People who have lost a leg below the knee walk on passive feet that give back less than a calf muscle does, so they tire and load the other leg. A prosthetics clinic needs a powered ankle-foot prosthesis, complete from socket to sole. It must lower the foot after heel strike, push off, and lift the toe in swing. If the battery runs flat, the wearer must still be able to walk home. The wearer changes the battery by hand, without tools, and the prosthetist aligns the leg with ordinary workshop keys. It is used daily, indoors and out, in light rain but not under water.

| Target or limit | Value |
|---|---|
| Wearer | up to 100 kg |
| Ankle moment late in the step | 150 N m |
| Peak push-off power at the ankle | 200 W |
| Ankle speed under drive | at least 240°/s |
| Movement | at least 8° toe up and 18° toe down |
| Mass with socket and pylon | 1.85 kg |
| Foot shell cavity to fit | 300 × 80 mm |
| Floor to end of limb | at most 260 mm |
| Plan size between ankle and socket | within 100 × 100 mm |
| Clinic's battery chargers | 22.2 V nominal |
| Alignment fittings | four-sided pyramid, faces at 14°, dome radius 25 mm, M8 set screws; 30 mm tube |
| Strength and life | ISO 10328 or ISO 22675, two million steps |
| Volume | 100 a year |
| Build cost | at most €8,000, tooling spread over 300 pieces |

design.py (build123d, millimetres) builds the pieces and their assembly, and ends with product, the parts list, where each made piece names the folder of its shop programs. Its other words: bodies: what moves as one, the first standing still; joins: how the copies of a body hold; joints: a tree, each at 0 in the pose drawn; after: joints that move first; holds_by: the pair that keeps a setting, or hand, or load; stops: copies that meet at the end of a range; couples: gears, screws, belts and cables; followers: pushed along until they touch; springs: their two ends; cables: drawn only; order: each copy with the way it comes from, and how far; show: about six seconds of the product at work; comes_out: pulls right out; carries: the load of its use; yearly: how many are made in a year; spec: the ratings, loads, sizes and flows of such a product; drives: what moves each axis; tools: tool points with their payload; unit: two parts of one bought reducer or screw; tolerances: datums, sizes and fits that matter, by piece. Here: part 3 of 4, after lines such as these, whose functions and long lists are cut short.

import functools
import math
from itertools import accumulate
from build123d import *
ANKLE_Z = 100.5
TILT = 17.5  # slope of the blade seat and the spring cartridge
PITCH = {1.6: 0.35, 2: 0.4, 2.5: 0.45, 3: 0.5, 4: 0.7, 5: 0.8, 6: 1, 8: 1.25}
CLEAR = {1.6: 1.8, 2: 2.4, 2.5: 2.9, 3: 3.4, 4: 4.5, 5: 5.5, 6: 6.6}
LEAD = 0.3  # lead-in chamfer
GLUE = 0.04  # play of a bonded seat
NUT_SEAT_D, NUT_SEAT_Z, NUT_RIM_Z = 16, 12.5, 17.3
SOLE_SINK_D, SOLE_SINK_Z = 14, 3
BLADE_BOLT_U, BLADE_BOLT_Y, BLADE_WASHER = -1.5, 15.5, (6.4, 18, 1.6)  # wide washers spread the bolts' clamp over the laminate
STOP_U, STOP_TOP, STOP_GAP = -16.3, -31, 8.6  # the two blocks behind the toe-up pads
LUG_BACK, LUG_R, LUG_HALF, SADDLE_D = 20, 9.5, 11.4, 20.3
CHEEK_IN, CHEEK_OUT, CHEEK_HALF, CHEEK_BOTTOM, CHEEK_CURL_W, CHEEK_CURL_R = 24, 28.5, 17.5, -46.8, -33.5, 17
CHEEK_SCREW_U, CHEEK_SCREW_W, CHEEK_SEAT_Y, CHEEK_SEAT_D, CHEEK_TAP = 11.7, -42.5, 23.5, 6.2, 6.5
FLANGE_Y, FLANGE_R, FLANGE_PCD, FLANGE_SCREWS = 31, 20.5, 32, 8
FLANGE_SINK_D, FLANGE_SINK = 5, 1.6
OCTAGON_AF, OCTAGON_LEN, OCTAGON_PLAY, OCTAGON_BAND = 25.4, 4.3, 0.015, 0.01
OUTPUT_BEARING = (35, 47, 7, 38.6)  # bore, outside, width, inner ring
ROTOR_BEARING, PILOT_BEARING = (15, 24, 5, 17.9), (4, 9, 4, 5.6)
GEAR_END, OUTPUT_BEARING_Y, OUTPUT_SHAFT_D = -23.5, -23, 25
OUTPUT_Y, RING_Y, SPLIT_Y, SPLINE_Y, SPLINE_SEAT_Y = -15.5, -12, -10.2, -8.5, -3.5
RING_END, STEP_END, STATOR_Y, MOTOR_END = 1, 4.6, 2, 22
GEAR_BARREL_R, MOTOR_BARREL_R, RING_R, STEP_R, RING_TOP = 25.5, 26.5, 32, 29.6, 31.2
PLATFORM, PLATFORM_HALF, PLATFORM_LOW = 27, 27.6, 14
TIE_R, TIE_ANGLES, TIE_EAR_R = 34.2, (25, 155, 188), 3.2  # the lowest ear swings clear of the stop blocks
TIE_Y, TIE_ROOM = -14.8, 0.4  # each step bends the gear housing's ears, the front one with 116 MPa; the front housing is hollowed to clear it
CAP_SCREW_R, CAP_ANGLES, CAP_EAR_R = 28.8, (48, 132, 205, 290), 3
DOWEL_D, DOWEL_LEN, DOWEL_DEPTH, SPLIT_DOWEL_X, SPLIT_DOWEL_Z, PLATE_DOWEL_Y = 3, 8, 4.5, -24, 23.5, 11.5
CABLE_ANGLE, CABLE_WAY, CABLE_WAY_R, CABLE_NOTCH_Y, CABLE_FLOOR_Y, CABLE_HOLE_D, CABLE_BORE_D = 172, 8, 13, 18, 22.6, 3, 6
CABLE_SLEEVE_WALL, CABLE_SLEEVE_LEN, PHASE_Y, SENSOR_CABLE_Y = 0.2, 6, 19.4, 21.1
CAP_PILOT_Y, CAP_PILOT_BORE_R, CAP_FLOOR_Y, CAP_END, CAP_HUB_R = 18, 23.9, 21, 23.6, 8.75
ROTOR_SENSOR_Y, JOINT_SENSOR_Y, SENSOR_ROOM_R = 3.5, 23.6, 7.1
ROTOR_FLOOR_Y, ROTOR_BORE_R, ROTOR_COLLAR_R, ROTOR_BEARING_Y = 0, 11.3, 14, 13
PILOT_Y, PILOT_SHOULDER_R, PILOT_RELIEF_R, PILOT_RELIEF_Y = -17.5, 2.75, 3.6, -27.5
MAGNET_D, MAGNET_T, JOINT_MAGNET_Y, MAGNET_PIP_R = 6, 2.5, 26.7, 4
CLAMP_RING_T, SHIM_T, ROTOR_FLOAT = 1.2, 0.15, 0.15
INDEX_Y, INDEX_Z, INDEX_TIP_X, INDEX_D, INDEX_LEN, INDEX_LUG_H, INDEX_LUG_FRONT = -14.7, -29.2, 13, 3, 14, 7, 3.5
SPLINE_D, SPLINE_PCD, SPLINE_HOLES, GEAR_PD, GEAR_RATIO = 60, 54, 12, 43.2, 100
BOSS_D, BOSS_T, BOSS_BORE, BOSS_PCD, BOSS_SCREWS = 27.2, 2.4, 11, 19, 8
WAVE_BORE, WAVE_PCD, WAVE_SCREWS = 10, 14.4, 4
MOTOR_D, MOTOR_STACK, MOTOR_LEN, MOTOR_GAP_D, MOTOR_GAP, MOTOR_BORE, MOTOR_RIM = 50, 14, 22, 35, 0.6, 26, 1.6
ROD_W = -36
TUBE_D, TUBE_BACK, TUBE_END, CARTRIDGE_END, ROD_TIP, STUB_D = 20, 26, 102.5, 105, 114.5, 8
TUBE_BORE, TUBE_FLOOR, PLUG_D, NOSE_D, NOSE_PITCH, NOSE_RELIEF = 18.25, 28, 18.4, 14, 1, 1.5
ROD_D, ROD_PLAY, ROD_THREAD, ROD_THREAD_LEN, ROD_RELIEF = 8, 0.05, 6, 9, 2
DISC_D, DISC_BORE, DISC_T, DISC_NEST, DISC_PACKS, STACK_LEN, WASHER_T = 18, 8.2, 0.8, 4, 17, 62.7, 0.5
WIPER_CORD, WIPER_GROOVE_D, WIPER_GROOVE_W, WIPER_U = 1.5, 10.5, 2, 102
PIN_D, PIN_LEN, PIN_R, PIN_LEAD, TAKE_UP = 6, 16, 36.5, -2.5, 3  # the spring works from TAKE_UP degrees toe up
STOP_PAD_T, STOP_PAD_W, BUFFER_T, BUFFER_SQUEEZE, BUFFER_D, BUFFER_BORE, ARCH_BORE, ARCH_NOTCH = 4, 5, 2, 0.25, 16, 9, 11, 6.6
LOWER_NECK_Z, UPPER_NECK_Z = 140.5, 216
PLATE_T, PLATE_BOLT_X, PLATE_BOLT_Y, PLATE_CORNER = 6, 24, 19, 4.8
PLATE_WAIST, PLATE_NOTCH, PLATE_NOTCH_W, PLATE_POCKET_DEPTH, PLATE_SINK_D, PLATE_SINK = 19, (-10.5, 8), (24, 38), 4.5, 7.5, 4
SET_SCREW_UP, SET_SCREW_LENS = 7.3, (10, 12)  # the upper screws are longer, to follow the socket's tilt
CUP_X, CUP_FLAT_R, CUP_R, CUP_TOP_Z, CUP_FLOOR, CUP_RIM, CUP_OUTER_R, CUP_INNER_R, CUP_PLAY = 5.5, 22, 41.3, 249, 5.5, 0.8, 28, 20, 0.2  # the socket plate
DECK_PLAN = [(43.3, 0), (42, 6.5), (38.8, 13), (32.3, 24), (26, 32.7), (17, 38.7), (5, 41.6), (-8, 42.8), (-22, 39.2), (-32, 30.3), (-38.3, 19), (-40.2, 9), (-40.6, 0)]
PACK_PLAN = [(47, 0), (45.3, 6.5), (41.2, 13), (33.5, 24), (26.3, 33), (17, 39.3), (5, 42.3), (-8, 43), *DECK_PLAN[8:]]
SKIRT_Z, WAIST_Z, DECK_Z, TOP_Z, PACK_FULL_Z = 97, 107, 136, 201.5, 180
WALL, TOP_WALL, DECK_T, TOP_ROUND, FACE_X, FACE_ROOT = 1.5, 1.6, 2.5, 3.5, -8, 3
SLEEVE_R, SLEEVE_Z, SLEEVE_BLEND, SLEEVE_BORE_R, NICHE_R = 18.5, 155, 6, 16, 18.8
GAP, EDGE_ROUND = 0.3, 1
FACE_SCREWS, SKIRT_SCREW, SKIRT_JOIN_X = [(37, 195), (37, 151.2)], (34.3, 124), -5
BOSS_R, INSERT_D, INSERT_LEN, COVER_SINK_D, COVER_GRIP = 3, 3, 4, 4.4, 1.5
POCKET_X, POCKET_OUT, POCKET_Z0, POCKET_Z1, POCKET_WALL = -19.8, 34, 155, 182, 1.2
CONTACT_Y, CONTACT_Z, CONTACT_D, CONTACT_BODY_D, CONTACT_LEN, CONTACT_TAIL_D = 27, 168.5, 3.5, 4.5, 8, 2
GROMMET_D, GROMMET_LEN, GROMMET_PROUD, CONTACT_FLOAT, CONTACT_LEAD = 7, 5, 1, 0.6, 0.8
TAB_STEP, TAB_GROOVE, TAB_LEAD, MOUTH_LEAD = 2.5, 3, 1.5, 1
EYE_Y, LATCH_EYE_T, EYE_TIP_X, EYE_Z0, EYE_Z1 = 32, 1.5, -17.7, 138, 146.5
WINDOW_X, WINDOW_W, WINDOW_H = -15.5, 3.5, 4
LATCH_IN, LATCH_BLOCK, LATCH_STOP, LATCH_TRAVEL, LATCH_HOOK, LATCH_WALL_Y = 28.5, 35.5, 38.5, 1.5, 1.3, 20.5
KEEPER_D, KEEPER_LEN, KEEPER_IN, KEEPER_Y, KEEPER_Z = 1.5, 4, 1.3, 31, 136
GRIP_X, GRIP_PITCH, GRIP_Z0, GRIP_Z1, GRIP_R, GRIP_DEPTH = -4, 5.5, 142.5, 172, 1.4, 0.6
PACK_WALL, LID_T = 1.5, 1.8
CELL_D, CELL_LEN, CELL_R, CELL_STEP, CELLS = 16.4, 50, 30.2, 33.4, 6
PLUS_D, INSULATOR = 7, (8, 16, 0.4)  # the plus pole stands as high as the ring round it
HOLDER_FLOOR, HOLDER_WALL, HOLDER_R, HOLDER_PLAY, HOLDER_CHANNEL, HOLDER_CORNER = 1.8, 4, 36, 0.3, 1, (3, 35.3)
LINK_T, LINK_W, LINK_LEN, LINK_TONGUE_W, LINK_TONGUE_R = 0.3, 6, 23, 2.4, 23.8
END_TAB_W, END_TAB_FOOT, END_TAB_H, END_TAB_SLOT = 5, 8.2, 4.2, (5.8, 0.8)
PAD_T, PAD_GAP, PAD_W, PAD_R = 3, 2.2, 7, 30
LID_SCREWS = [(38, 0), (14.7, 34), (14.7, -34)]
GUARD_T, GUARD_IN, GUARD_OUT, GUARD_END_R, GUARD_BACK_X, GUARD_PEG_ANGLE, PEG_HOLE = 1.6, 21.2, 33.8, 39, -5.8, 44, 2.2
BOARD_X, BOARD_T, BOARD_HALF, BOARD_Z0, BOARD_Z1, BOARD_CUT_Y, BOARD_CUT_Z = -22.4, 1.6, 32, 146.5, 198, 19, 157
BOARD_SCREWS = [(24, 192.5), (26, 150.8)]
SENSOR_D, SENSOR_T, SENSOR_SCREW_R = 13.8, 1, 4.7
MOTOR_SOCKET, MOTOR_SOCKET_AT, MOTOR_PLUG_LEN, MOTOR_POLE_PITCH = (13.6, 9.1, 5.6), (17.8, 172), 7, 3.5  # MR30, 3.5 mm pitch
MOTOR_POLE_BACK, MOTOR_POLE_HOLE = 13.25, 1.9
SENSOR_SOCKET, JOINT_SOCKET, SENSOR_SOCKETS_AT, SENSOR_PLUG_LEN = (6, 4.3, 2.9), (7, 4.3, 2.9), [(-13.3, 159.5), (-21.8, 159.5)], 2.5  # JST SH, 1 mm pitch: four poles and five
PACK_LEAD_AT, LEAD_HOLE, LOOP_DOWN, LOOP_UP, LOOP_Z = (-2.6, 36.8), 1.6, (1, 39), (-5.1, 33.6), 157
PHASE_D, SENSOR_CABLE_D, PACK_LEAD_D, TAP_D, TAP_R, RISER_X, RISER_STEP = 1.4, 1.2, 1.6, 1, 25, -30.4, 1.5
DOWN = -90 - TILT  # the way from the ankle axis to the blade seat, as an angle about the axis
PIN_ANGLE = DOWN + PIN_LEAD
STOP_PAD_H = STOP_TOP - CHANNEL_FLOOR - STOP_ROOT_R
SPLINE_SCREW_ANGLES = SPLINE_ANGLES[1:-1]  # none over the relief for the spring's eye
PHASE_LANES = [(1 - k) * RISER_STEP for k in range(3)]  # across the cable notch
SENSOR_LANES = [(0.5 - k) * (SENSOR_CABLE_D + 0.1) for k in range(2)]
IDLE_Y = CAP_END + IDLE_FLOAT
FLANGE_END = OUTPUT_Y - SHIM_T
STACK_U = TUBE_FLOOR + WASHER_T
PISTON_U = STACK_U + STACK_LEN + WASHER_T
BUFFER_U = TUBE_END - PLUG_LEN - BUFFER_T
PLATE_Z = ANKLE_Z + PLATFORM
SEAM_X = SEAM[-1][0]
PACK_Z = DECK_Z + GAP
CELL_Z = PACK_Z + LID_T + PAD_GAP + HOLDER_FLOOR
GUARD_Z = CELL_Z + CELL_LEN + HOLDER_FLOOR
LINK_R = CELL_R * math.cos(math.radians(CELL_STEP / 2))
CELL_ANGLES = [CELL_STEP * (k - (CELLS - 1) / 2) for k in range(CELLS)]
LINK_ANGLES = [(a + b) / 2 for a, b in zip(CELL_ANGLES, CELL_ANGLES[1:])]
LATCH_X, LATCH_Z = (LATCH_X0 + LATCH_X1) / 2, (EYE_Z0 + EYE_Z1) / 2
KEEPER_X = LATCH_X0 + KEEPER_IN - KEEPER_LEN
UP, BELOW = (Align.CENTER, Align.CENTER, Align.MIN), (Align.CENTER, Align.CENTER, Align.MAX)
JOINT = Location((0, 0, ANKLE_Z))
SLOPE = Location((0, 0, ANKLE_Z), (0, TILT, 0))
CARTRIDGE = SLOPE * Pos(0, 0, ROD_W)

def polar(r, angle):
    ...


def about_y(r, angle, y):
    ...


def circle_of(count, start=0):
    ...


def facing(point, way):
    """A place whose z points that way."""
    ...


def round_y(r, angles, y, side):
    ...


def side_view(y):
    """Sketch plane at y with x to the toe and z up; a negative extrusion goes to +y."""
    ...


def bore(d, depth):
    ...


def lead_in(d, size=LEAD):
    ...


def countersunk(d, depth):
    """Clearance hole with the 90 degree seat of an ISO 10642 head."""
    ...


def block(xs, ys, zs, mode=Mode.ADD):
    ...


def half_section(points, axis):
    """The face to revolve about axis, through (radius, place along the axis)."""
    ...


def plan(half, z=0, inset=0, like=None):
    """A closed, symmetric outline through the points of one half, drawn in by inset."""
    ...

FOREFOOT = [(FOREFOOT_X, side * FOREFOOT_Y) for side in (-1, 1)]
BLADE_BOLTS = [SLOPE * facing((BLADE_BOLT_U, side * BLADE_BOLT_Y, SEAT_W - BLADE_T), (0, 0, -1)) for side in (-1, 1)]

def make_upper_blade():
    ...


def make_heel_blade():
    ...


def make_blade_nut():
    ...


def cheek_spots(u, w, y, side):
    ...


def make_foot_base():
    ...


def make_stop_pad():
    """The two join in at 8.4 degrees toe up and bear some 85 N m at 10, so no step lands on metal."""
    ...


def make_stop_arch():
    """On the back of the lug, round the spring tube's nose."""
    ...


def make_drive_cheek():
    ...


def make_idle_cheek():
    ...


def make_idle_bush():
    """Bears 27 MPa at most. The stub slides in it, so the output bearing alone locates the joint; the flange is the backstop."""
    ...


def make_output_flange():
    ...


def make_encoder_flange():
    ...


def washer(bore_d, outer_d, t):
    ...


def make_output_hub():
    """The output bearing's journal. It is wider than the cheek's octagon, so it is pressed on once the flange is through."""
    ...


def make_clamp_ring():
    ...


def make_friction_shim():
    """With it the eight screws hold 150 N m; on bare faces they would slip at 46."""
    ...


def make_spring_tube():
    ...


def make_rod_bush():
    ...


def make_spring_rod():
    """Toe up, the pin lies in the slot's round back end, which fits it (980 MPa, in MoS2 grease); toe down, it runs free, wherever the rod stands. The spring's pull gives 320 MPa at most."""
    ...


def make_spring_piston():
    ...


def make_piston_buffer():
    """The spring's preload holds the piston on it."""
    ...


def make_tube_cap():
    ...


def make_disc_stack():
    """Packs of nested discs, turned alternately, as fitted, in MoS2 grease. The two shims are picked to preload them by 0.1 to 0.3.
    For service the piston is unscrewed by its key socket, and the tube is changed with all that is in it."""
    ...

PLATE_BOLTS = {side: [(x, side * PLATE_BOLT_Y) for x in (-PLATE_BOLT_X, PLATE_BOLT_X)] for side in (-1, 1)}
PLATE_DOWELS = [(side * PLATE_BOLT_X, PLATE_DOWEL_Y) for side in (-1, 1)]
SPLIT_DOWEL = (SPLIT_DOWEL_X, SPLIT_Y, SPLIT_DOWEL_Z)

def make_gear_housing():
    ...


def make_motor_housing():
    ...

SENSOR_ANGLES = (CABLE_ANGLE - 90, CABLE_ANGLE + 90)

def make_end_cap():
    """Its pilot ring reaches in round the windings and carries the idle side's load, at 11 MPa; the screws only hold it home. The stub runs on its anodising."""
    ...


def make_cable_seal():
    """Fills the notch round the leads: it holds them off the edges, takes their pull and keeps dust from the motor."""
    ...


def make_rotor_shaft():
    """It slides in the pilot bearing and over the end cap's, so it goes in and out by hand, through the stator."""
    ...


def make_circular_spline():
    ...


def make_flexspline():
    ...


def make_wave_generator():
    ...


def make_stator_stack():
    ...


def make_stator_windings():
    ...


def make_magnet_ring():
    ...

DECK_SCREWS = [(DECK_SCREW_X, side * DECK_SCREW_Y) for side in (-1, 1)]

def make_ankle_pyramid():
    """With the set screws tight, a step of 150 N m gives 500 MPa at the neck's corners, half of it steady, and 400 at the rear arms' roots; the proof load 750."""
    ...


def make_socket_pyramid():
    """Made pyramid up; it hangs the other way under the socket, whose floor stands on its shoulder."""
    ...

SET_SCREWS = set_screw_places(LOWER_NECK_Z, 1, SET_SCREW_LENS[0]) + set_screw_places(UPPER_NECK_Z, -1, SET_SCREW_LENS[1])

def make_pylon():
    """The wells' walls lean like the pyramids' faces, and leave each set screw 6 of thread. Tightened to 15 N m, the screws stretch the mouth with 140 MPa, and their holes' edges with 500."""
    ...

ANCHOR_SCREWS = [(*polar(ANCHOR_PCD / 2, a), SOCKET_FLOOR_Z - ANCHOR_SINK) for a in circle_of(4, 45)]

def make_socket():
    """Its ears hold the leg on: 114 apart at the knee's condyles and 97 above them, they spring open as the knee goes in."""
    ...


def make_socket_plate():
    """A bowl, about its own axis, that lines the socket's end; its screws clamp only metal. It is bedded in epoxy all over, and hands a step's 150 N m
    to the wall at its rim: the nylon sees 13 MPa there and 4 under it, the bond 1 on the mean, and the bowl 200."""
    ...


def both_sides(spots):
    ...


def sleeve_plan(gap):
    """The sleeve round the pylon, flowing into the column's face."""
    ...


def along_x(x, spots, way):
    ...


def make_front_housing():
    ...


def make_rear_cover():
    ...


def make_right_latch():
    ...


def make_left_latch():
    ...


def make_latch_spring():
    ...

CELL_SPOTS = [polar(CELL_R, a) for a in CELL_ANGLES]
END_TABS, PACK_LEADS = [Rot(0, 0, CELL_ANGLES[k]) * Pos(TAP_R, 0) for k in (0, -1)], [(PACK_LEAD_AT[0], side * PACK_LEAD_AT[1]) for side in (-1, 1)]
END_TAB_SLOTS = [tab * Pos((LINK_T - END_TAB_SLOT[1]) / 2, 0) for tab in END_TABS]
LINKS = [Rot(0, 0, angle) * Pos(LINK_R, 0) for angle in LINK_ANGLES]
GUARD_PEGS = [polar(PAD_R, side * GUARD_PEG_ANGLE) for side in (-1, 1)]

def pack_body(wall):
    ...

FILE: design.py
def make_battery_shell():
    tip, out, z0, z1 = POCKET_X + GAP, POCKET_OUT - GAP, POCKET_Z0 + GAP, POCKET_Z1 - GAP
    back = FACE_X + GAP
    with BuildPart() as bosses:
        with Locations(*[(x, y, PACK_Z + LID_T) for x, y in LID_SCREWS]):
            Cylinder(BOSS_R - 0.2, 8, align=UP)
        with Locations(*[Location((x, y, PACK_Z + LID_T), (0, 0, math.degrees(math.atan2(y, x)))) for x, y in LID_SCREWS]):
            Box(8, 3, 8, align=(Align.MIN, Align.CENTER, Align.MIN))  # web to the wall
        with Locations(*[(x, y, GUARD_Z + GUARD_T) for x, y in GUARD_PEGS]):
            Cylinder(BOSS_R - 0.8, TOP_Z - GUARD_Z, align=UP)
            Cylinder(PEG_HOLE / 2 - 0.15, GUARD_T - 0.2, align=BELOW)
        add(pack_body(PACK_WALL / 2), mode=Mode.INTERSECT)
    with BuildPart() as noses:  # the lead-ins of tabs and eyes
        for side in (-1, 1):
            block((tip, 0), (side * (SLEEVE_R + 0.4), side * out), (z0, z1))
            chamfer(noses.faces().sort_by_distance((tip, side * CONTACT_Y, CONTACT_Z))[0].edges(), TAB_LEAD)
            block((EYE_TIP_X, 0), (side * EYE_Y, side * (EYE_Y + LATCH_EYE_T)), (EYE_Z0, EYE_Z1))
            chamfer(noses.edges().filter_by(Axis.Z).sort_by_distance((EYE_TIP_X, side * EYE_Y, LATCH_Z))[:2], LATCH_EYE_T / 3)
    with BuildPart() as tabs:
        for side in (-1, 1):
            with BuildSketch(Plane.YZ.offset(tip)) as tab:
                with Locations((side * (SLEEVE_R + 0.4 + out) / 2, (z0 + z1) / 2)):
                    RectangleRounded(out - SLEEVE_R - 0.4, z1 - z0, 1)
                with Locations((side * out, z1)):
                    Rectangle(TAB_STEP, 2 * TAB_STEP, mode=Mode.SUBTRACT)
                with Locations((side * out, CONTACT_Z - 1)):
                    Rectangle(TAB_GROOVE / 2, TAB_GROOVE, mode=Mode.SUBTRACT)
            extrude(amount=-1 - tip)
            with BuildSketch(side_view(side * EYE_Y)) as eye:
                with Locations((EYE_TIP_X, LATCH_Z)):
                    Rectangle(back + 1.4 - EYE_TIP_X, EYE_Z1 - EYE_Z0, align=(Align.MIN, Align.CENTER))
                fillet(eye.vertices().group_by(Axis.X)[0], 1.5)
                with Locations((WINDOW_X, LATCH_Z)):
                    Rectangle(WINDOW_W, WINDOW_H, align=(Align.MIN, Align.CENTER), mode=Mode.SUBTRACT)
            extrude(amount=LATCH_EYE_T, dir=(0, side, 0))
        add(noses.part, mode=Mode.INTERSECT)
    with BuildPart() as groove:
        with BuildSketch(Plane.XZ):
            SlotOverall(GRIP_Z1 - GRIP_Z0, 2 * GRIP_R, rotation=90)
            split(bisect_by=Plane.YZ)
        revolve(axis=Axis.Z)
    with BuildPart() as shell:
        add(pack_body(0))
        add(tabs.part)
        add(pack_body(PACK_WALL), mode=Mode.SUBTRACT)
        add(bosses.part)
        for side in (-1, 1):
            block((tip + CONTACT_LEN, back + PACK_WALL + 1), (side * (CONTACT_Y - 3), side * (out - 1.9)), (CONTACT_Z - 3, z1 - 1.3), Mode.SUBTRACT)  # room for the lead
            for k in range(3):
                x = GRIP_X + k * GRIP_PITCH
                y = PACK_PLAN[7][1] - GRIP_DEPTH - 0.004 * (x - FACE_X) ** 2 - 0.02 * (x - FACE_X)
                with Locations((x, side * (y + GRIP_R), (GRIP_Z0 + GRIP_Z1) / 2)):
                    add(groove.part, mode=Mode.SUBTRACT)
        with Locations(*along_x(tip, [(CONTACT_Y, CONTACT_Z)], -1)):
            bore(CONTACT_BODY_D + 2 * CONTACT_FLOAT, CONTACT_LEN)
            bore(GROMMET_D + GLUE, GROMMET_LEN - GROMMET_PROUD)
        with Locations(*[facing((x, y, PACK_Z + LID_T), (0, 0, -1)) for x, y in LID_SCREWS]):
            bore(INSERT_D, INSERT_LEN + 1.5)
    return shell.part


def lid_outline(z, inset):
    with BuildSketch(Plane.XY.offset(z)) as outline:
        add(plan(DECK_PLAN, 0, inset))
        split(bisect_by=Plane.YZ.offset(FACE_X + GAP + inset), keep=Keep.TOP)
        add(sleeve_plan(GAP + inset), mode=Mode.SUBTRACT)
    return outline.sketch


def make_battery_lid():
    with BuildPart() as lid:
        extrude(lid_outline(PACK_Z, PACK_WALL + GAP), amount=LID_T, dir=(0, 0, 1))
        with Locations(*[facing((x, y, PACK_Z), (0, 0, -1)) for x, y in LID_SCREWS]):
            countersunk(2, LID_T)
    return lid.part


def make_lid_seal():
    outside, inside = lid_outline(PACK_Z + GAP, PACK_WALL), lid_outline(PACK_Z + GAP, PACK_WALL + GAP)
    with BuildPart() as seal:
        extrude(outside, amount=LID_T - GAP, dir=(0, 0, 1))
        extrude(inside, amount=LID_T - GAP, dir=(0, 0, 1), mode=Mode.SUBTRACT)
    return seal.part


def make_contact_grommet():
    """The contact socket floats in it. Squeezed on the pocket's floor, it seals the contact and holds the pack against the latches."""
    return washer(CONTACT_BODY_D + GLUE, GROMMET_D, GROMMET_LEN)


def make_cell_pad():
    """As cut; the lid squeezes it to PAD_GAP."""
    with BuildPart() as pad:
        with BuildSketch():
            SlotArc(Edge.make_circle(PAD_R, start_angle=CELL_ANGLES[0], end_angle=CELL_ANGLES[-1]), PAD_W)
        extrude(amount=PAD_T)
    return pad.part


def link_outline(play):
    """The tap is soldered to its tongue, away from the cells."""
    with BuildSketch() as outline:
        RectangleRounded(LINK_W + 2 * play, LINK_LEN + 2 * play, 1)
        SlotCenterPoint(((LINK_TONGUE_R - LINK_R) / 2, 0), (-LINK_TONGUE_W / 2, 0), LINK_TONGUE_W + 2 * play)
    return outline.sketch


def make_cell_link():
    with BuildPart() as link:
        extrude(link_outline(0), amount=LINK_T)
    return link.part


def make_end_tab():
    """Its foot is welded to the end cell, and its leg soldered in the protection board's slot."""
    with BuildPart() as tab:
        with BuildSketch(Plane.XZ) as side:
            Polygon((-LINK_T / 2, 0), (END_TAB_FOOT, 0), (END_TAB_FOOT, LINK_T), (LINK_T / 2, LINK_T), (LINK_T / 2, END_TAB_H), (-LINK_T / 2, END_TAB_H), align=None)
            for corner, r in (((LINK_T / 2, LINK_T, 0), LINK_T), ((-LINK_T / 2, 0, 0), 2 * LINK_T)):
                fillet(side.vertices().sort_by_distance(corner)[0], r)
        extrude(amount=END_TAB_W / 2, both=True)
    return tab.part

def make_cell_holder():
    """One at each end of the cells, which stand on z = 0. It keeps them 1 apart and off the shell, covers the links, and leads the taps and the end tabs."""
    with BuildSketch() as outline:
        add(lid_outline(0, PACK_WALL + GAP))
        Circle(CELL_R + CELL_D / 2, mode=Mode.INTERSECT)
        for x, y in LID_SCREWS:
            SlotCenterPoint((1.2 * x, 1.2 * y), (x, y), 2 * (BOSS_R + 0.1), mode=Mode.SUBTRACT)
        with Locations(*[(HOLDER_CORNER[0], side * (HOLDER_CORNER[1] + 5)) for side in (-1, 1)]):
            Rectangle(20, 10, align=(Align.MAX, Align.CENTER), mode=Mode.SUBTRACT)  # the pack's leads pass here
    with BuildPart() as holder:
        with BuildSketch():
            add(outline.sketch)
            Circle(HOLDER_R, mode=Mode.INTERSECT)
            with Locations(*CELL_SPOTS):
                Circle((CELL_D + HOLDER_PLAY) / 2, mode=Mode.SUBTRACT)
        extrude(amount=HOLDER_WALL)
        extrude(outline.sketch, amount=HOLDER_FLOOR, dir=(0, 0, -1))
        with BuildSketch(Plane.XY.offset(-HOLDER_CHANNEL)):
            with Locations(*LINKS):
                add(link_outline(GAP))
            with Locations(*[tab * Pos(-END_TAB_SLOT[1] / 2, 0) for tab in END_TABS]):
                Rectangle(END_TAB_FOOT + END_TAB_SLOT[1], END_TAB_SLOT[0], align=(Align.MIN, Align.CENTER))
        extrude(amount=HOLDER_CHANNEL + HOLDER_WALL, mode=Mode.SUBTRACT)
        with BuildSketch():
            with Locations(*END_TABS):
                Rectangle(*END_TAB_SLOT[::-1])
            with Locations(*[polar(TAP_R, angle) for angle in LINK_ANGLES]):
                Circle(TAP_D / 2 + GAP)
        extrude(amount=-HOLDER_FLOOR, mode=Mode.SUBTRACT)
    return holder.part


def make_cell():
    """Plus end up."""
    with BuildPart() as cell:
        Cylinder(CELL_D / 2, CELL_LEN - INSULATOR[2], align=UP)
        chamfer(cell.edges().filter_by(GeomType.CIRCLE), 0.4)
        Cylinder(PLUS_D / 2, CELL_LEN, align=UP)
    return cell.part


# ================================================================ boards and plugs
def make_guard_board():
    with BuildPart() as board:
        with BuildSketch() as outline:
            Circle(GUARD_OUT)
            with Locations((0, 0)):
                Rectangle(-3 * GUARD_BACK_X, 2 * GUARD_END_R)
            Circle(GUARD_IN, mode=Mode.SUBTRACT)
            Rectangle(GUARD_OUT, 2 * GUARD_IN + 5, align=(Align.MAX, Align.CENTER), mode=Mode.SUBTRACT)
            split(bisect_by=Plane.YZ.offset(GUARD_BACK_X), keep=Keep.TOP)
            fillet(outline.vertices().filter_by(lambda v: abs(v.Y) > 1), 1)
            with Locations(*GUARD_PEGS):
                Circle(PEG_HOLE / 2, mode=Mode.SUBTRACT)
            with Locations(*PACK_LEADS):
                Circle(LEAD_HOLE / 2, mode=Mode.SUBTRACT)
            with Locations(*END_TAB_SLOTS):
                SlotOverall(*END_TAB_SLOT, rotation=90, mode=Mode.SUBTRACT)
        extrude(amount=GUARD_T)
    return board.part


def make_main_board():
    """Its x runs across the leg and its y is the height."""
    with BuildPart() as board:
        with BuildSketch() as outline:
            with Locations((0, BOARD_Z0)):
                Rectangle(2 * BOARD_HALF, BOARD_Z1 - BOARD_Z0, align=(Align.CENTER, Align.MIN))
                Rectangle(2 * BOARD_CUT_Y, BOARD_CUT_Z - BOARD_Z0, align=(Align.CENTER, Align.MIN), mode=Mode.SUBTRACT)
            fillet(outline.vertices(), 1.5)
            with Locations(*both_sides([*BOARD_SCREWS, (CONTACT_Y, CONTACT_Z)])):
                Circle(PEG_HOLE / 2, mode=Mode.SUBTRACT)
            with Locations((MOTOR_SOCKET_AT[0], MOTOR_SOCKET_AT[1] + MOTOR_POLE_BACK)), GridLocations(MOTOR_POLE_PITCH, 0, 3, 1):
                Circle(MOTOR_POLE_HOLE / 2, mode=Mode.SUBTRACT)
        extrude(amount=BOARD_T)
    return board.part


def make_encoder_board():
    with BuildPart() as board:
        with BuildSketch():
            Circle(SENSOR_D / 2)
            with GridLocations(2 * SENSOR_SCREW_R, 0, 2, 1):
                Circle(CLEAR[1.6] / 2, mode=Mode.SUBTRACT)
        extrude(amount=SENSOR_T)
    return board.part


def make_contact_pin():
    foot = POCKET_X - BOARD_X
    with BuildPart() as pin:
        Cylinder(CONTACT_BODY_D / 2, foot, align=UP)
        Cylinder(CONTACT_D / 2, foot + CONTACT_LEN - 1, align=UP)
        chamfer(pin.edges().sort_by(Axis.Z)[-1], CONTACT_LEAD)
        Cylinder(CONTACT_TAIL_D / 2, BOARD_T + 0.5, align=BELOW)
    return pin.part


def make_contact_socket():
    with BuildPart() as socket:
        Cylinder(CONTACT_BODY_D / 2, CONTACT_LEN + 2.5, align=BELOW)
        bore(CONTACT_D - 0.04, CONTACT_LEN - 0.5)  # its sprung leaves close on the pin
        lead_in(CONTACT_D - 0.04)
    return socket.part


def keyed_nose(size, play):
    """The part of a plug that enters its socket; one cut corner keys it."""
    with BuildSketch(Plane.XZ) as nose:
        with Locations((0, size[2] / 2)):
            Rectangle(size[0] - 1.2 + play, size[2] - 1.2 + play)
        chamfer(nose.vertices().group_by(Axis.Y)[-1].sort_by(Axis.X)[-1], size[2] / 5)
    return nose.sketch


def board_socket(size):
    """Lies on the board with its mouth on y = 0."""
    with BuildPart() as socket:
        Box(*size, align=(Align.CENTER, Align.MIN, Align.MIN))
        extrude(keyed_nose(size, -0.03), amount=0.7 * size[1], dir=(0, 1, 0), mode=Mode.SUBTRACT)
    return socket.part


def cable_plug(size, length):
    with BuildPart() as plug:
        block((-size[0] / 2, size[0] / 2), (-length, 0), (0.2, size[2] - 0.2))
        extrude(keyed_nose(size, 0), amount=0.65 * size[1], dir=(0, 1, 0))
    return plug.part


def make_motor_socket():
    return board_socket(MOTOR_SOCKET)


def make_motor_plug():
    return cable_plug(MOTOR_SOCKET, MOTOR_PLUG_LEN)


def make_encoder_socket():
    return board_socket(SENSOR_SOCKET)


def make_encoder_plug():
    return cable_plug(SENSOR_SOCKET, SENSOR_PLUG_LEN)


def make_joint_encoder_socket():
    return board_socket(JOINT_SOCKET)


def make_joint_encoder_plug():
    return cable_plug(JOINT_SOCKET, SENSOR_PLUG_LEN)


# ================================================================ standard parts
def screw(d, length, head):
    """ISO 4762 "cap", ISO 7380 "button", ISO 10642 "sunk" or ISO 4026 "set"."""
    cap = {1.6: (3, 1.5), 2: (3.8, 1.5), 3: (5.5, 2.5), 4: (7, 3)}
    button = {2.5: (4.7, 1.4, 1.5), 3: (5.7, 1.65, 2), 6: (10.5, 3.3, 4)}
    r, tip = d / 2, 0.1 * d
    if head == "cap":
        top, key = d, cap[d][1]
        crown = [(r, 0), (cap[d][0] / 2, 0), (cap[d][0] / 2, 0.9 * d), (cap[d][0] / 2 - tip, d)]
    elif head == "button":
        wide, top, key = button[d]
        crown = [(r, 0), (wide / 2, 0), (wide / 2, 0.15 * top), (0.45 * wide, 0.45 * top), (0.36 * wide, 0.78 * top), (0.24 * wide, top)]
    elif head == "sunk":
        top, key, crown = 0, {2: 1.3, 3: 2, 5: 3, 6: 4}[d], [(r, -0.62 * d), (1.12 * d, 0)]
    else:
        top, key, crown = 0, d / 2, [(r, -tip), (r - tip, 0)]
    with BuildPart() as piece:
        revolve(half_section([(0, -length), (r - tip, -length), (r, tip - length), *crown, (0, top)], Axis.Z), Axis.Z)
        with BuildSketch(Plane.XY.offset(top)):
            RegularPolygon(key / 2, 6, major_radius=False)
        extrude(amount=-0.45 * d, mode=Mode.SUBTRACT)
    return piece.part


def rings(bearing):
    """Inner ring, and outer ring with its seals."""
    d, outside, width, inner = bearing
    both, edge = [washer(d, inner, width), washer(inner + 0.2, outside, width)], min(LEAD, 0.04 * d)
    return [ring.chamfer(edge, None, ring.edges().filter_by(GeomType.CIRCLE).group_by(SortBy.RADIUS)[k]) for ring, k in zip(both, (0, -1))]


def plain_pin(d, length):
    with BuildPart() as pin:
        Cylinder(d / 2, length, align=UP)
        chamfer(pin.edges().filter_by(GeomType.CIRCLE), 0.06 * d)
    return pin.part


def make_wiper():
    with BuildPart() as ring:
        Torus((STUB_D + WIPER_CORD) / 2, WIPER_CORD / 2)
    return ring.part


def make_insert():
    with BuildPart() as insert:
        Cylinder(INSERT_D / 2, INSERT_LEN, align=BELOW)
        bore(2, INSERT_LEN)
    return insert.part


def on_axis(y, side=1):
    return JOINT * facing((0, y, 0), (0, side, 0))


def on_rod(u):
    return CARTRIDGE * facing((u, 0, 0), (1, 0, 0))


def sensor_place(y, side):
    return JOINT * Plane((0, y, 0), about_y(1, SENSOR_ANGLES[0], 0), (0, side, 0)).location


def link_place(k):
    """Links lie under the first pair of cells, on the second, and so on."""
    return Pos(0, 0, CELL_Z + CELL_LEN if k % 2 else CELL_Z - LINK_T) * LINKS[k]


def cell_place(k):
    """The first cell's plus end is down, the second's up, and so on."""
    return Pos(*CELL_SPOTS[k], CELL_Z) if k % 2 else Location((*CELL_SPOTS[k], CELL_Z + CELL_LEN), (180, 0, 0))


HOME = Location()
MAIN_BOARD = Plane((BOARD_X, 0, 0), (0, -1, 0), (-1, 0, 0)).location
COVER_INSERTS = along_x(BOARD_X, BOARD_SCREWS, -1) + along_x(SKIRT_JOIN_X, [SKIRT_SCREW], -1) + along_x(SEAM_X, FACE_SCREWS, 1)
PACK_INSERTS = [facing((x, y, PACK_Z + LID_T), (0, 0, -1)) for x, y in LID_SCREWS]

if __name__ == "__main__":
    output_inner, output_outer = rings(OUTPUT_BEARING)
    rotor_inner, rotor_outer = rings(ROTOR_BEARING)
    pilot_inner, pilot_outer = rings(PILOT_BEARING)
    blade_nut, encoder_board, latch_spring = make_blade_nut(), make_encoder_board(), make_latch_spring()
    cell, link, insert, contact_pin, contact_socket = make_cell(), make_cell_link(), make_insert(), make_contact_pin(), make_contact_socket()
    holder, end_tab, insulator, stop_pad = make_cell_holder(), make_end_tab(), washer(*INSULATOR), make_stop_pad()
    grommet, keeper, blade_washer = make_contact_grommet(), plain_pin(KEEPER_D, KEEPER_LEN), washer(*BLADE_WASHER)
    cable_sleeve = washer(CABLE_HOLE_D - 2 * CABLE_SLEEVE_WALL, CABLE_HOLE_D - GLUE, CABLE_SLEEVE_LEN)
    magnet, dowel, thrust_washer, cheek_screw = plain_pin(MAGNET_D, MAGNET_T), plain_pin(DOWEL_D, DOWEL_LEN), washer(DISC_BORE, DISC_D, WASHER_T), screw(3, 8, "button")
    blade_bolt, sole_bolt, flange_screw = screw(6, 25, "button"), screw(6, 12, "sunk"), screw(2.5, 5, "button")
    set_screw, alignment_screw = [screw(8, length, "set") for length in SET_SCREW_LENS]
    boss_screw, spline_screw, tie_screw, sunk_m3, sunk_m2 = screw(3, 10, "cap"), screw(3, 10, "button"), screw(3, 10, "button"), screw(3, 8, "sunk"), screw(2, 6, "sunk")
    sensor_screw, plate_bolt, anchor_screw, cover_screw, skirt_screw = screw(1.6, 4, "cap"), screw(4, 10, "cap"), screw(5, 10, "sunk"), screw(2, 5, "cap"), screw(2, 8, "cap")
    assembly = Compound(children=[
        HOME * make_heel_blade(),  # Heel blade-1
        HOME * make_upper_blade(),  # Upper blade-1
        *[Pos(x, y, NUT_SEAT_Z) * blade_nut for x, y in FOREFOOT],  # Blade nut
        *[facing((x, y, SOLE_SINK_Z), (0, 0, -1)) * sole_bolt for x, y in FOREFOOT],  # Sole bolt
        *[place * blade_washer for place in BLADE_BOLTS],  # Blade washer
        *[place * Pos(0, 0, BLADE_WASHER[2]) * blade_bolt for place in BLADE_BOLTS],  # Blade bolt
        SLOPE * make_foot_base(),  # Foot base-1
        *[SLOPE * Plane((STOP_U, side * (STOP_GAP + STOP_PAD_W) / 2, STOP_TOP - STOP_PAD_H / 2), (0, 0, 1), (1, 0, 0)).location * stop_pad for side in (-1, 1)],  # Stop pad
        SLOPE * Plane((LUG_BACK - BUFFER_T, 0, ROD_W), (0, 0, 1), (1, 0, 0)).location * make_stop_arch(),  # Stop arch-1
        SLOPE * make_drive_cheek(),  # Drive cheek-1
        SLOPE * make_idle_cheek(),  # Idle cheek-1
        *[SLOPE * place * cheek_screw for side in (-1, 1) for place in cheek_spots(CHEEK_SCREW_U, CHEEK_SCREW_W, CHEEK_SEAT_Y, side)],  # Cheek screw
        SLOPE * make_output_flange(),  # Output flange-1
        SLOPE * make_encoder_flange(),  # Encoder flange-1
        *[SLOPE * place * flange_screw for side in (-1, 1) for place in round_y(FLANGE_PCD / 2, circle_of(FLANGE_SCREWS), side * (FLANGE_Y - FLANGE_SINK), side)],  # Flange screw
        SLOPE * make_output_hub(),  # Output hub-1
        on_axis(OUTPUT_BEARING_Y) * output_inner,  # Output bearing inner ring-1
        on_axis(OUTPUT_BEARING_Y) * output_outer,  # Output bearing outer ring-1
        on_axis(IDLE_Y) * make_idle_bush(),  # Idle bush-1
        on_axis(ROTOR_BEARING_Y) * rotor_inner,  # Rotor bearing inner ring-1
        on_axis(ROTOR_BEARING_Y) * rotor_outer,  # Rotor bearing outer ring-1
        on_axis(PILOT_Y) * pilot_inner,  # Pilot bearing inner ring-1
        on_axis(PILOT_Y) * pilot_outer,  # Pilot bearing outer ring-1
        JOINT * make_gear_housing(),  # Gear housing-1
        JOINT * make_motor_housing(),  # Motor housing-1
        *[JOINT * place * Pos(0, 0, -DOWEL_DEPTH) * dowel for place in (facing(SPLIT_DOWEL, (0, -1, 0)), *[Pos(x, y, PLATFORM) for x, y in PLATE_DOWELS])],  # Housing dowel
        JOINT * make_end_cap(),  # End cap-1
        JOINT * facing(about_y(CABLE_BORE_D / 2, CABLE_ANGLE, CAP_FLOOR_Y), about_y(1, CABLE_ANGLE, 0)) * cable_sleeve,  # Cable sleeve-1
        JOINT * make_cable_seal(),  # Cable seal-1
        *[JOINT * place * tie_screw for place in round_y(TIE_R, TIE_ANGLES, TIE_Y, -1)],  # Tie screw
        *[JOINT * place * sunk_m2 for place in round_y(CAP_SCREW_R, CAP_ANGLES, CAP_END, 1)],  # Cap screw
        JOINT * facing((INDEX_TIP_X, INDEX_Y, INDEX_Z), (-1, 0, 0)) * plain_pin(INDEX_D, INDEX_LEN),  # Index pin-1
        JOINT * make_circular_spline(),  # Circular spline-1
        SLOPE * make_flexspline(),  # Flexspline-1
        JOINT * make_wave_generator(),  # Wave generator-1
        SLOPE * Plane((0, FLANGE_END, 0), (1, 0, 0), (0, 1, 0)).location * make_friction_shim(),  # Friction shim-1
        SLOPE * Plane((0, OUTPUT_Y + BOSS_T, 0), (1, 0, 0), (0, 1, 0)).location * make_clamp_ring(),  # Clamp ring-1
        *[SLOPE * place * boss_screw for place in round_y(BOSS_PCD / 2, circle_of(BOSS_SCREWS), OUTPUT_Y + BOSS_T + CLAMP_RING_T, 1)],  # Flexspline screw
        *[JOINT * place * spline_screw for place in round_y(SPLINE_PCD / 2, SPLINE_SCREW_ANGLES, SPLINE_Y, -1)],  # Spline screw
        on_axis(STATOR_Y) * make_stator_stack(),  # Stator stack-1
        on_axis(STATOR_Y) * make_stator_windings(),  # Stator windings-1
        on_axis(ROTOR_FLOOR_Y) * make_magnet_ring(),  # Magnet ring-1
        JOINT * make_rotor_shaft(),  # Rotor shaft-1
        *[JOINT * place * sunk_m3 for place in round_y(WAVE_PCD / 2, circle_of(WAVE_SCREWS), ROTOR_FLOOR_Y, 1)],  # Wave screw
        *[place * magnet for place in (on_axis(ROTOR_FLOOR_Y, -1), on_axis(JOINT_MAGNET_Y))],  # Encoder magnet
        *[sensor_place(y, side) * encoder_board for y, side in ((ROTOR_SENSOR_Y, -1), (JOINT_SENSOR_Y, 1))],  # Encoder board
        *[JOINT * place * sensor_screw for y, side in ((ROTOR_SENSOR_Y, -1), (JOINT_SENSOR_Y, 1)) for place in round_y(SENSOR_SCREW_R, SENSOR_ANGLES, y + side * SENSOR_T, side)],  # Encoder screw
        CARTRIDGE * make_spring_tube(),  # Spring tube-1
        CARTRIDGE * make_rod_bush(),  # Rod bush-1
        CARTRIDGE * make_spring_rod(),  # Spring rod-1
        CARTRIDGE * make_spring_piston(),  # Spring piston-1
        on_rod(BUFFER_U) * make_piston_buffer(),  # Piston buffer-1
        CARTRIDGE * make_tube_cap(),  # Tube cap-1
        *[on_rod(u) * thrust_washer for u in (TUBE_FLOOR, PISTON_U - WASHER_T)],  # Thrust washer
        on_rod(STACK_U) * make_disc_stack(),  # Disc spring stack-1
        on_rod(WIPER_U) * make_wiper(),  # Wiper ring-1
        JOINT * round_y(PIN_R, [PIN_ANGLE], -PIN_LEN / 2, 1)[0] * plain_pin(PIN_D, PIN_LEN),  # Spring pin-1
        Pos(0, 0, PLATE_Z) * make_ankle_pyramid(),  # Ankle pyramid-1
        *[Pos(x, y, PLATE_Z + PLATE_T - PLATE_SINK) * plate_bolt for x, y in PLATE_BOLTS[-1] + PLATE_BOLTS[1]],  # Pyramid bolt
        HOME * make_pylon(),  # Pylon-1
        *[place * set_screw for place in SET_SCREWS[:4]],  # Set screw
        *[place * alignment_screw for place in SET_SCREWS[4:]],  # Alignment screw
        Location((0, 0, UPPER_NECK_Z), (180, 0, 0)) * make_socket_pyramid(),  # Socket pyramid-1
        HOME * make_socket(),  # Socket-1
        Pos(CUP_X, 0, 0) * make_socket_plate(),  # Socket plate-1
        *[Pos(spot) * anchor_screw for spot in ANCHOR_SCREWS],  # Socket screw
        HOME * make_front_housing(),  # Front housing-1
        HOME * make_rear_cover(),  # Rear cover-1
        *[place * insert for place in COVER_INSERTS + PACK_INSERTS],  # Insert
        *[Pos(x, y, DECK_Z) * sunk_m3 for x, y in DECK_SCREWS],  # Deck screw
        *[place * cover_screw for place in along_x(SEAM_X + COVER_GRIP, FACE_SCREWS, 1)],  # Face screw
        *[place * skirt_screw for place in along_x(SKIRT_JOIN_X - COVER_GRIP - 2, [SKIRT_SCREW], -1)],  # Skirt screw
        HOME * make_right_latch(),  # Right latch-1
        HOME * make_left_latch(),  # Left latch-1
        *[place * keeper for place in along_x(KEEPER_X, [(KEEPER_Y, KEEPER_Z)], 1)],  # Latch pin
        *[facing((LATCH_X, side * LATCH_WALL_Y, LATCH_Z), (0, side, 0)) * latch_spring for side in (-1, 1)],  # Latch spring
        MAIN_BOARD * make_main_board(),  # Main board-1
        *[place * cover_screw for place in along_x(BOARD_X - BOARD_T, BOARD_SCREWS, -1)],  # Board screw
        *[place * contact_pin for place in along_x(BOARD_X, [(CONTACT_Y, CONTACT_Z)], 1)],  # Contact pin
        MAIN_BOARD * Pos(*MOTOR_SOCKET_AT, BOARD_T) * make_motor_socket(),  # Motor socket-1
        MAIN_BOARD * Pos(*MOTOR_SOCKET_AT, BOARD_T) * make_motor_plug(),  # Motor plug-1
        MAIN_BOARD * Pos(*SENSOR_SOCKETS_AT[0], BOARD_T) * make_encoder_socket(),  # Encoder socket-1
        MAIN_BOARD * Pos(*SENSOR_SOCKETS_AT[0], BOARD_T) * make_encoder_plug(),  # Encoder plug-1
        MAIN_BOARD * Pos(*SENSOR_SOCKETS_AT[1], BOARD_T) * make_joint_encoder_socket(),  # Joint encoder socket-1
        MAIN_BOARD * Pos(*SENSOR_SOCKETS_AT[1], BOARD_T) * make_joint_encoder_plug(),  # Joint encoder plug-1
        HOME * make_battery_shell(),  # Battery shell-1
        HOME * make_battery_lid(),  # Battery lid-1
        HOME * make_lid_seal(),  # Lid seal-1
        *[facing((x, y, PACK_Z), (0, 0, -1)) * sunk_m2 for x, y in LID_SCREWS],  # Lid screw
        Pos(0, 0, PACK_Z + LID_T) * make_cell_pad(),  # Cell pad-1
        *[place * holder for place in (Pos(0, 0, CELL_Z), Location((0, 0, CELL_Z + CELL_LEN), (180, 0, 0)))],  # Cell holder
        *[cell_place(k) * cell for k in range(CELLS)],  # Cell
        *[cell_place(k) * Pos(0, 0, CELL_LEN - INSULATOR[2]) * insulator for k in range(CELLS)],  # Cell insulator
        *[Pos(0, 0, CELL_Z + CELL_LEN) * place * end_tab for place in END_TABS],  # End tab
        *[link_place(k) * link for k in range(CELLS - 1)],  # Cell link
        Pos(0, 0, GUARD_Z) * make_guard_board(),  # Protection board-1
        *[place * contact_socket for place in along_x(POCKET_X + GAP, [(CONTACT_Y, CONTACT_Z)], -1)],  # Contact socket
        *[place * grommet for place in along_x(POCKET_X + GAP - GROMMET_PROUD, [(CONTACT_Y, CONTACT_Z)], 1)],  # Contact grommet
    ])


# ================================================================ product
def made(name, material, finish, **more):
    return {name: {"folder": name.lower().replace(" ", "_"), "material": material, "finish": finish, **more}}


def bought(names, what, **more):
    return {name: {"bought": what, **more} for name in names.split(", ")}


def thread(male, d, place, length, pitch=None):
    """From that place, along its -z."""
    return {"male": male, "d": d, "pitch": pitch or PITCH[d], "from": list(place.position), "to": list((place * Pos(0, 0, -length)).position)}


def fit(d, y, band):
    """A seat or spigot about the ankle axis."""
    return {"at": [0, y, d / 2], "size": band}


def octagon_flats(play):
    return [{"at": list(about_y(OCTAGON_AF / 2 - play, angle, OCTAGON_LEN / 2 - CHEEK_OUT)), "place": OCTAGON_BAND} for angle in circle_of(8)]


def some(name, first, last=None):
    return [f"{name}-{k}" for k in range(first, (last or first) + 1)]


def ones(names):
    return [f"{name}-1" for name in names.split(", ")]


def put(copies, way=None, travel=0, **more):
    return {"put": ones(copies) if isinstance(copies, str) else copies, **({"from": list(way), "travel": travel} if way else {}), **more}


def group(name, way, travel, *steps, **more):
    return [{"group": name, "steps": list(steps)}, put([f"@{name}"], way, travel, **more)]


def set_screw_steps(name, places):
    return [put(some(name, k), Plane(place).z_dir, 20) for k, place in enumerate(places, 1)]


def wire(d, colour, body, *points):
    return {"d": d, "finish": f"{colour} rubber", "through": [[body, list(at), list(Vector(way).normalized())] for at, way in points]}


RIGHT, LEFT, AHEAD, BEHIND, ABOVE, UNDER = (0, -1, 0), (0, 1, 0), (1, 0, 0), (-1, 0, 0), (0, 0, 1), (0, 0, -1)
ROD_WAY, ROD_BACK, SEAT_UNDER, SEAT_ABOVE = about_y(1, -TILT, 0), about_y(-1, -TILT, 0), about_y(1, DOWN, 0), about_y(-1, DOWN, 0)
OUTWARD, ACROSS = Vector(about_y(1, CABLE_ANGLE, 0)), Vector(about_y(1, CABLE_ANGLE - 90, 0))


def in_cable_way(r, across, y):
    return Vector(0, y, ANKLE_Z) + OUTWARD * r + ACROSS * across


def phase_lead(k, colour):
    """From the winding, out of the notch, across behind the housing and up to the plug."""
    x, y, z = RISER_X - k * RISER_STEP, PHASE_Y, ANKLE_Z + PLATFORM_LOW + 9
    pole = MAIN_BOARD * Pos(MOTOR_SOCKET_AT[0] + (k - 1) * MOTOR_POLE_PITCH, MOTOR_SOCKET_AT[1] - MOTOR_PLUG_LEN, BOARD_T + MOTOR_SOCKET[2] / 2)
    return wire(PHASE_D, colour, "shank", *[(in_cable_way(r, PHASE_LANES[k], y), OUTWARD) for r in (MOTOR_D / 2 - MOTOR_RIM - 0.8, MOTOR_BARREL_R - 0.5)], ((x, y, z - 12), ABOVE),
                ((x, y - 10, z), RIGHT), ((x, -7, z), RIGHT), ((x, -17, DECK_Z), ABOVE), (pole.position, ABOVE))

def encoder_cable(k, *start):
    """Along the end cap's channel, out of the notch and up to the plug."""
    across, y, x = SENSOR_LANES[k], SENSOR_CABLE_Y, RISER_X - k * RISER_STEP
    plug = MAIN_BOARD * Pos(SENSOR_SOCKETS_AT[k][0], SENSOR_SOCKETS_AT[k][1] - SENSOR_PLUG_LEN, BOARD_T + SENSOR_SOCKET[2] / 2)
    return wire(SENSOR_CABLE_D, "grey", "shank", *[(in_cable_way(r, across, at), way) for r, at, way in start], (in_cable_way(CAP_HUB_R - 2, across, y), OUTWARD),
                (in_cable_way(MOTOR_BARREL_R - 0.5, across, y), OUTWARD), ((x, y, ANKLE_Z + 11), ABOVE), ((x, y, DECK_Z - 2), ABOVE), (plug.position, ABOVE))


def pack_lead(side, colour):
    """With a loop of slack beside the end cell: the lead is threaded out through the tab before cells and board go into the shell, and the contact is soldered on outside once they are in."""
    start, down, up = [(x, side * y) for x, y in (PACK_LEAD_AT, LOOP_DOWN, LOOP_UP)]
    return wire(PACK_LEAD_D, colour, "battery", ((*start, GUARD_Z), UNDER), ((*down, POCKET_Z1), UNDER), ((*down, LOOP_Z), UNDER), ((*start, LOOP_Z - 5), (-1, -side, 0)), ((*up, LOOP_Z), ABOVE),
                ((*up, CONTACT_Z - 3), ABOVE), ((POCKET_X + GAP + CONTACT_LEN + 2, side * (CONTACT_Y + 1.8), CONTACT_Z + 1), (-1, -side, -0.5)))


def cell_tap(angle, z):
    """In PTFE, and drawn straight between its link's tongue and the upper holder, 0.9 clear of the cells."""
    return wire(TAP_D, "white", "battery", ((*polar(TAP_R, angle), z), ABOVE), ((*polar(TAP_R, angle), GUARD_Z), ABOVE))


def cell_steps(k):
    """In the welding jig: a cell, the ring round its plus pole, and the link from there to the next."""
    way = UNDER if k % 2 else ABOVE
    return [put(some("Cell", k), way if k > 1 else None, 55), put(some("Cell insulator", k), way, 5), *[put(some("Cell link", k), way, 5)] * (k < CELLS)]


ALLOY, TEMPERED, STAINLESS, NYLON, URETHANE = "aluminium 7075-T6", "stainless steel 420", "stainless steel 303", "PA12", "rubber"
LAMINATE, PREPREG = "SMC", "continuous carbon fibre-epoxy prepreg"
DARK, LIGHT, BRIGHT, BLADE, POLISHED = "#4a4a4c anodised aluminium", "#c4c4c6 plastic", "stainless steel", "#414143 paint", "#8e8f92 polished aluminium"
MOTOR, REDUCER = "frameless brushless motor 50 x 14, 24 V, 0.42 N m, 1.2 N m peak", "strain wave reducer, short cup component set 17, 100 to 1, 16 N m"
OUTPUT_RACES = "full-complement ball bearing 6807 2RS MAX, 35 x 47 x 7, 6.4 kN static"

product = {
    "name": "Powered ankle-foot prosthesis",
    "yearly": 100,
    "pieces": {
        **made("Heel blade", LAMINATE, BLADE, grade=PREPREG), **made("Upper blade", LAMINATE, BLADE, grade=PREPREG),
        **made("Blade nut", "alloy steel 42CrMo4", "blackened steel"),
        **made("Foot base", ALLOY, DARK, threads=[thread(False, NOSE_D, facing((TUBE_BACK, 0, ROD_W), AHEAD), TUBE_BACK - LUG_BACK, NOSE_PITCH)]),
        **made("Drive cheek", ALLOY, DARK), **made("Idle cheek", ALLOY, DARK),
        **made("Output flange", ALLOY, DARK), **made("Encoder flange", ALLOY, DARK),
        **made("Output hub", ALLOY, "aluminium"), **made("Clamp ring", "stainless steel 304", BRIGHT),
        **made("Stop pad", URETHANE, "black rubber"), **made("Stop arch", URETHANE, "black rubber"), **made("Piston buffer", URETHANE, "black rubber"),
        **made("Gear housing", ALLOY, DARK), **made("Motor housing", ALLOY, DARK), **made("End cap", ALLOY, DARK), **made("Rotor shaft", ALLOY, "aluminium"),
        **made("Spring tube", ALLOY, POLISHED, threads=[thread(True, NOSE_D, facing((TUBE_BACK - NOSE_RELIEF, 0, 0), AHEAD), TUBE_BACK - NOSE_RELIEF - LUG_BACK, NOSE_PITCH)]),
        **made("Rod bush", "phosphor bronze", "bronze"),
        **made("Spring rod", TEMPERED, BRIGHT, threads=[thread(True, ROD_THREAD, facing((PISTON_U + ROD_THREAD_LEN, 0, 0), AHEAD), ROD_THREAD_LEN - ROD_RELIEF)]),
        **made("Spring piston", STAINLESS, BRIGHT, threads=[thread(False, ROD_THREAD, facing((PISTON_U, 0, 0), BEHIND), ROD_THREAD_LEN + 1.5)]),
        **made("Tube cap", ALLOY, POLISHED),
        **made("Ankle pyramid", TEMPERED, BRIGHT), **made("Socket pyramid", TEMPERED, "blackened steel"), **made("Socket plate", ALLOY, DARK), **made("Pylon", ALLOY, DARK),
        **made("Socket", NYLON, "#a6a289 plastic"),
        **made("Front housing", NYLON, LIGHT), **made("Rear cover", NYLON, LIGHT), **made("Right latch", NYLON, LIGHT), **made("Left latch", NYLON, LIGHT),
        **made("Latch spring", "stainless steel 304", BRIGHT),
        **made("Battery shell", NYLON, LIGHT), **made("Battery lid", NYLON, LIGHT),
        **made("Cell holder", NYLON, LIGHT), **made("Cell pad", "foam", "black foam"), **made("Cell link", "copper", "copper"), **made("End tab", "copper", "copper"),
        **made("Main board", "FR4", "green plastic"), **made("Protection board", "FR4", "green plastic"), **made("Encoder board", "FR4", "green plastic"),
        **bought("Stator stack", MOTOR, material="laminated silicon steel", finish="steel", grams=69),
        **bought("Stator windings", MOTOR, material="copper, potted", finish="copper", grams=43),
        **bought("Magnet ring", MOTOR, material="steel ring with neodymium magnets", finish="nickel", grams=49),
        **bought("Circular spline", REDUCER, material="steel", finish="steel", grams=48),
        **bought("Flexspline", REDUCER, material="steel", finish="steel", grams=15),
        **bought("Wave generator", REDUCER, material="steel", finish="steel", grams=40,
                 threads=[thread(False, 3, place, SPLINE_SEAT_Y - SPLINE_Y - 0.2) for place in round_y(WAVE_PCD / 2, circle_of(WAVE_SCREWS), SPLINE_SEAT_Y, 1)]),
        # The bearings are sealed and greased for life (2RS). The output bearing only rocks: 3.6 kN at toe-off, and 4.8 under the proof load
        **bought("Output bearing inner ring", OUTPUT_RACES, material="steel", finish="steel", grams=12),
        **bought("Output bearing outer ring", OUTPUT_RACES, material="steel", finish="steel", grams=20),
        **bought("Idle bush", "flanged plain bush 18 x 20 x 5, PTFE on steel, ISO 3547", material="steel", finish="steel", grams=3.6),
        **bought("Rotor bearing inner ring, Rotor bearing outer ring", "BEARING 6802"),
        **bought("Pilot bearing inner ring, Pilot bearing outer ring", "BEARING 684"),
        **bought("Disc spring stack", "68 disc springs DIN 2093, 18 x 8.2 x 0.8, 1.3 high, shot peened, nested in fours, 2400 N, as a set gauged to 62.9 +-0.2 free", material="spring steel", finish="blackened steel", grams=86),
        **bought("Thrust washer", "hardened shim washer 8.2 x 18 x 0.5, picked from 0.2 to 0.8 in steps of 0.1", material="steel", finish="steel", grams=0.8),
        **bought("Spring pin", "hardened dowel pin 6 m6 x 16, stainless, with a pulling thread, ISO 8735", material="stainless steel 420", finish="steel", grams=3),  # comes out once the idle cheek is off
        **bought("Housing dowel", "hardened dowel pin 3 h6 x 8, steel", material="steel", finish="steel", grams=0.44),
        **bought("Latch pin", "grooved pin 1.5 x 4, stainless, ISO 8741", material="stainless steel 303", finish="steel", grams=0.06),
        **bought("Index pin", "hardened dowel pin 3 h6 x 14, steel", material="steel", finish="steel", grams=0.8),
        **bought("Friction shim", "diamond-coated friction shim 0.15, for the output of a size 17 gear", material="steel", finish="nickel", grams=0.35),
        **bought("Cable seal", "neutral-curing silicone sealant", material="silicone", finish="black rubber", grams=0.05),
        **bought("Lid seal", "polyurethane sealant, a bead", material="TPU", finish="grey rubber", grams=0.15),
        **bought("Contact grommet", "neoprene tube 7 x 4.5, 40 Shore A, 5 long", material="rubber CR", finish="grey rubber", grams=0.13),
        **bought("Cable sleeve", "silicone cable bush 3 x 2.6 x 6", material="silicone", finish="black rubber", grams=0.02),
        **bought("Encoder magnet", "MAGNET 6x2.5"),  # magnetised across its diameter
        **bought("Wiper ring", "ORING 8x1.5"), **bought("Insert", "INSERT M2x4"),
        **bought("Blade washer", "large washer ISO7093 M6, 18 x 1.6, 300 HV", material="steel", finish="blackened steel", grams=2.79),
        **bought("Cheek screw", "ISO7380 M3x8", finish="blackened steel"), **bought("Blade bolt", "ISO7380 M6x25", finish="blackened steel"), **bought("Sole bolt", "ISO10642 M6x12", finish="blackened steel"),
        **bought("Flange screw", "ISO7380 M2.5x5", finish="blackened steel"), **bought("Set screw", "ISO4026 M8x10", finish="blackened steel"),
        **bought("Alignment screw", "ISO4026 M8x12", finish="blackened steel"),
        **bought("Flexspline screw", "ISO4762 M3x10"), **bought("Spline screw", "ISO7380 M3x10"), **bought("Tie screw", "ISO7380 M3x10", finish="blackened steel"),
        **bought("Wave screw", "ISO10642 M3x8"), **bought("Deck screw", "ISO10642 M3x8", finish=BRIGHT), **bought("Cap screw, Lid screw", "ISO10642 M2x6"), **bought("Encoder screw", "ISO4762 M1.6x4"),
        **bought("Pyramid bolt", "ISO4762 M4x10"), **bought("Socket screw", "ISO10642 M5x10"),
        **bought("Face screw, Board screw", "ISO4762 M2x5", finish=BRIGHT), **bought("Skirt screw", "ISO4762 M2x8", finish=BRIGHT),
        **bought("Cell", "lithium-ion cell 16500, 3.7 V 1100 mAh, 20 A peak", material="steel can", finish="blue plastic", grams=26),
        **bought("Cell insulator", "self-adhesive fish-paper ring 16 x 8 x 0.4, for a cell's plus end", material="card", finish="green plastic", grams=0.07),
        **bought("Contact pin", "gold-plated bullet contact pin 3.5 mm, 30 A", material="brass", finish="gold", grams=0.8),
        **bought("Contact socket", "gold-plated bullet contact socket 3.5 mm, 30 A", material="brass", finish="gold", grams=0.8),
        **bought("Motor socket", "MR30 board socket, 3 poles, 15 A, 30 A peak", material="PA6", finish="yellow plastic", grams=1.9),
        **bought("Motor plug", "MR30 cable plug, 3 poles, 15 A, 30 A peak", material="PA6", finish="yellow plastic", grams=1.6),
        **bought("Encoder socket", "JST SH board socket, 4 poles, 1 A", material="PA6", finish="white plastic", grams=0.1),
        **bought("Encoder plug", "JST SH cable plug, 4 poles, 1 A", material="PA6", finish="white plastic", grams=0.1),
        **bought("Joint encoder socket", "JST SH board socket, 5 poles, 1 A", material="PA6", finish="white plastic", grams=0.1),
        **bought("Joint encoder plug", "JST SH cable plug, 5 poles, 1 A", material="PA6", finish="white plastic", grams=0.1),
    },
    "bodies": {
        "foot": ones("Heel blade, Upper blade, Foot base"),
        "shank": [*ones("Gear housing, Motor housing, End cap, Cable sleeve, Cable seal, Index pin, Spring pin, Circular spline, Stator stack, Stator windings, Output bearing outer ring, "
                        "Rotor bearing inner ring, Ankle pyramid, Pylon, Socket pyramid, Socket, Socket plate, Front housing, Rear cover, Main board, Motor socket, Motor plug, "
                        "Encoder socket, Encoder plug, Joint encoder socket, Joint encoder plug"),
                  *some("Tie screw", 1, 3), *some("Cap screw", 1, 4), *some("Spline screw", 1, 10), *some("Encoder board", 1, 2), *some("Encoder screw", 1, 4), *some("Pyramid bolt", 1, 4),
                  *some("Set screw", 1, 4), *some("Alignment screw", 1, 4), *some("Socket screw", 1, 4), *some("Insert", 1, 10), *some("Deck screw", 1, 2), *some("Face screw", 1, 4), *some("Skirt screw", 1, 2),
                  *some("Board screw", 1, 4), *some("Contact pin", 1, 2), *some("Housing dowel", 1, 3), *some("Latch pin", 1, 2), *some("Latch spring", 1, 2)],
        "rotor": [*ones("Rotor shaft, Magnet ring, Wave generator, Encoder magnet, Rotor bearing outer ring, Pilot bearing inner ring"), *some("Wave screw", 1, WAVE_SCREWS)],
        "rod": [*ones("Spring rod, Spring piston"), "Thrust washer-2"],
        "right latch": ones("Right latch"),
        "left latch": ones("Left latch"),
        "battery": [*ones("Battery shell, Battery lid, Lid seal, Cell pad, Protection board"), *some("Insert", 11, 13), *some("Lid screw", 1, 3), *some("Cell holder", 1, 2), *some("Cell", 1, CELLS),
                    *some("Cell insulator", 1, CELLS), *some("Cell link", 1, CELLS - 1), *some("End tab", 1, 2), *some("Contact socket", 1, 2), *some("Contact grommet", 1, 2)],
    },
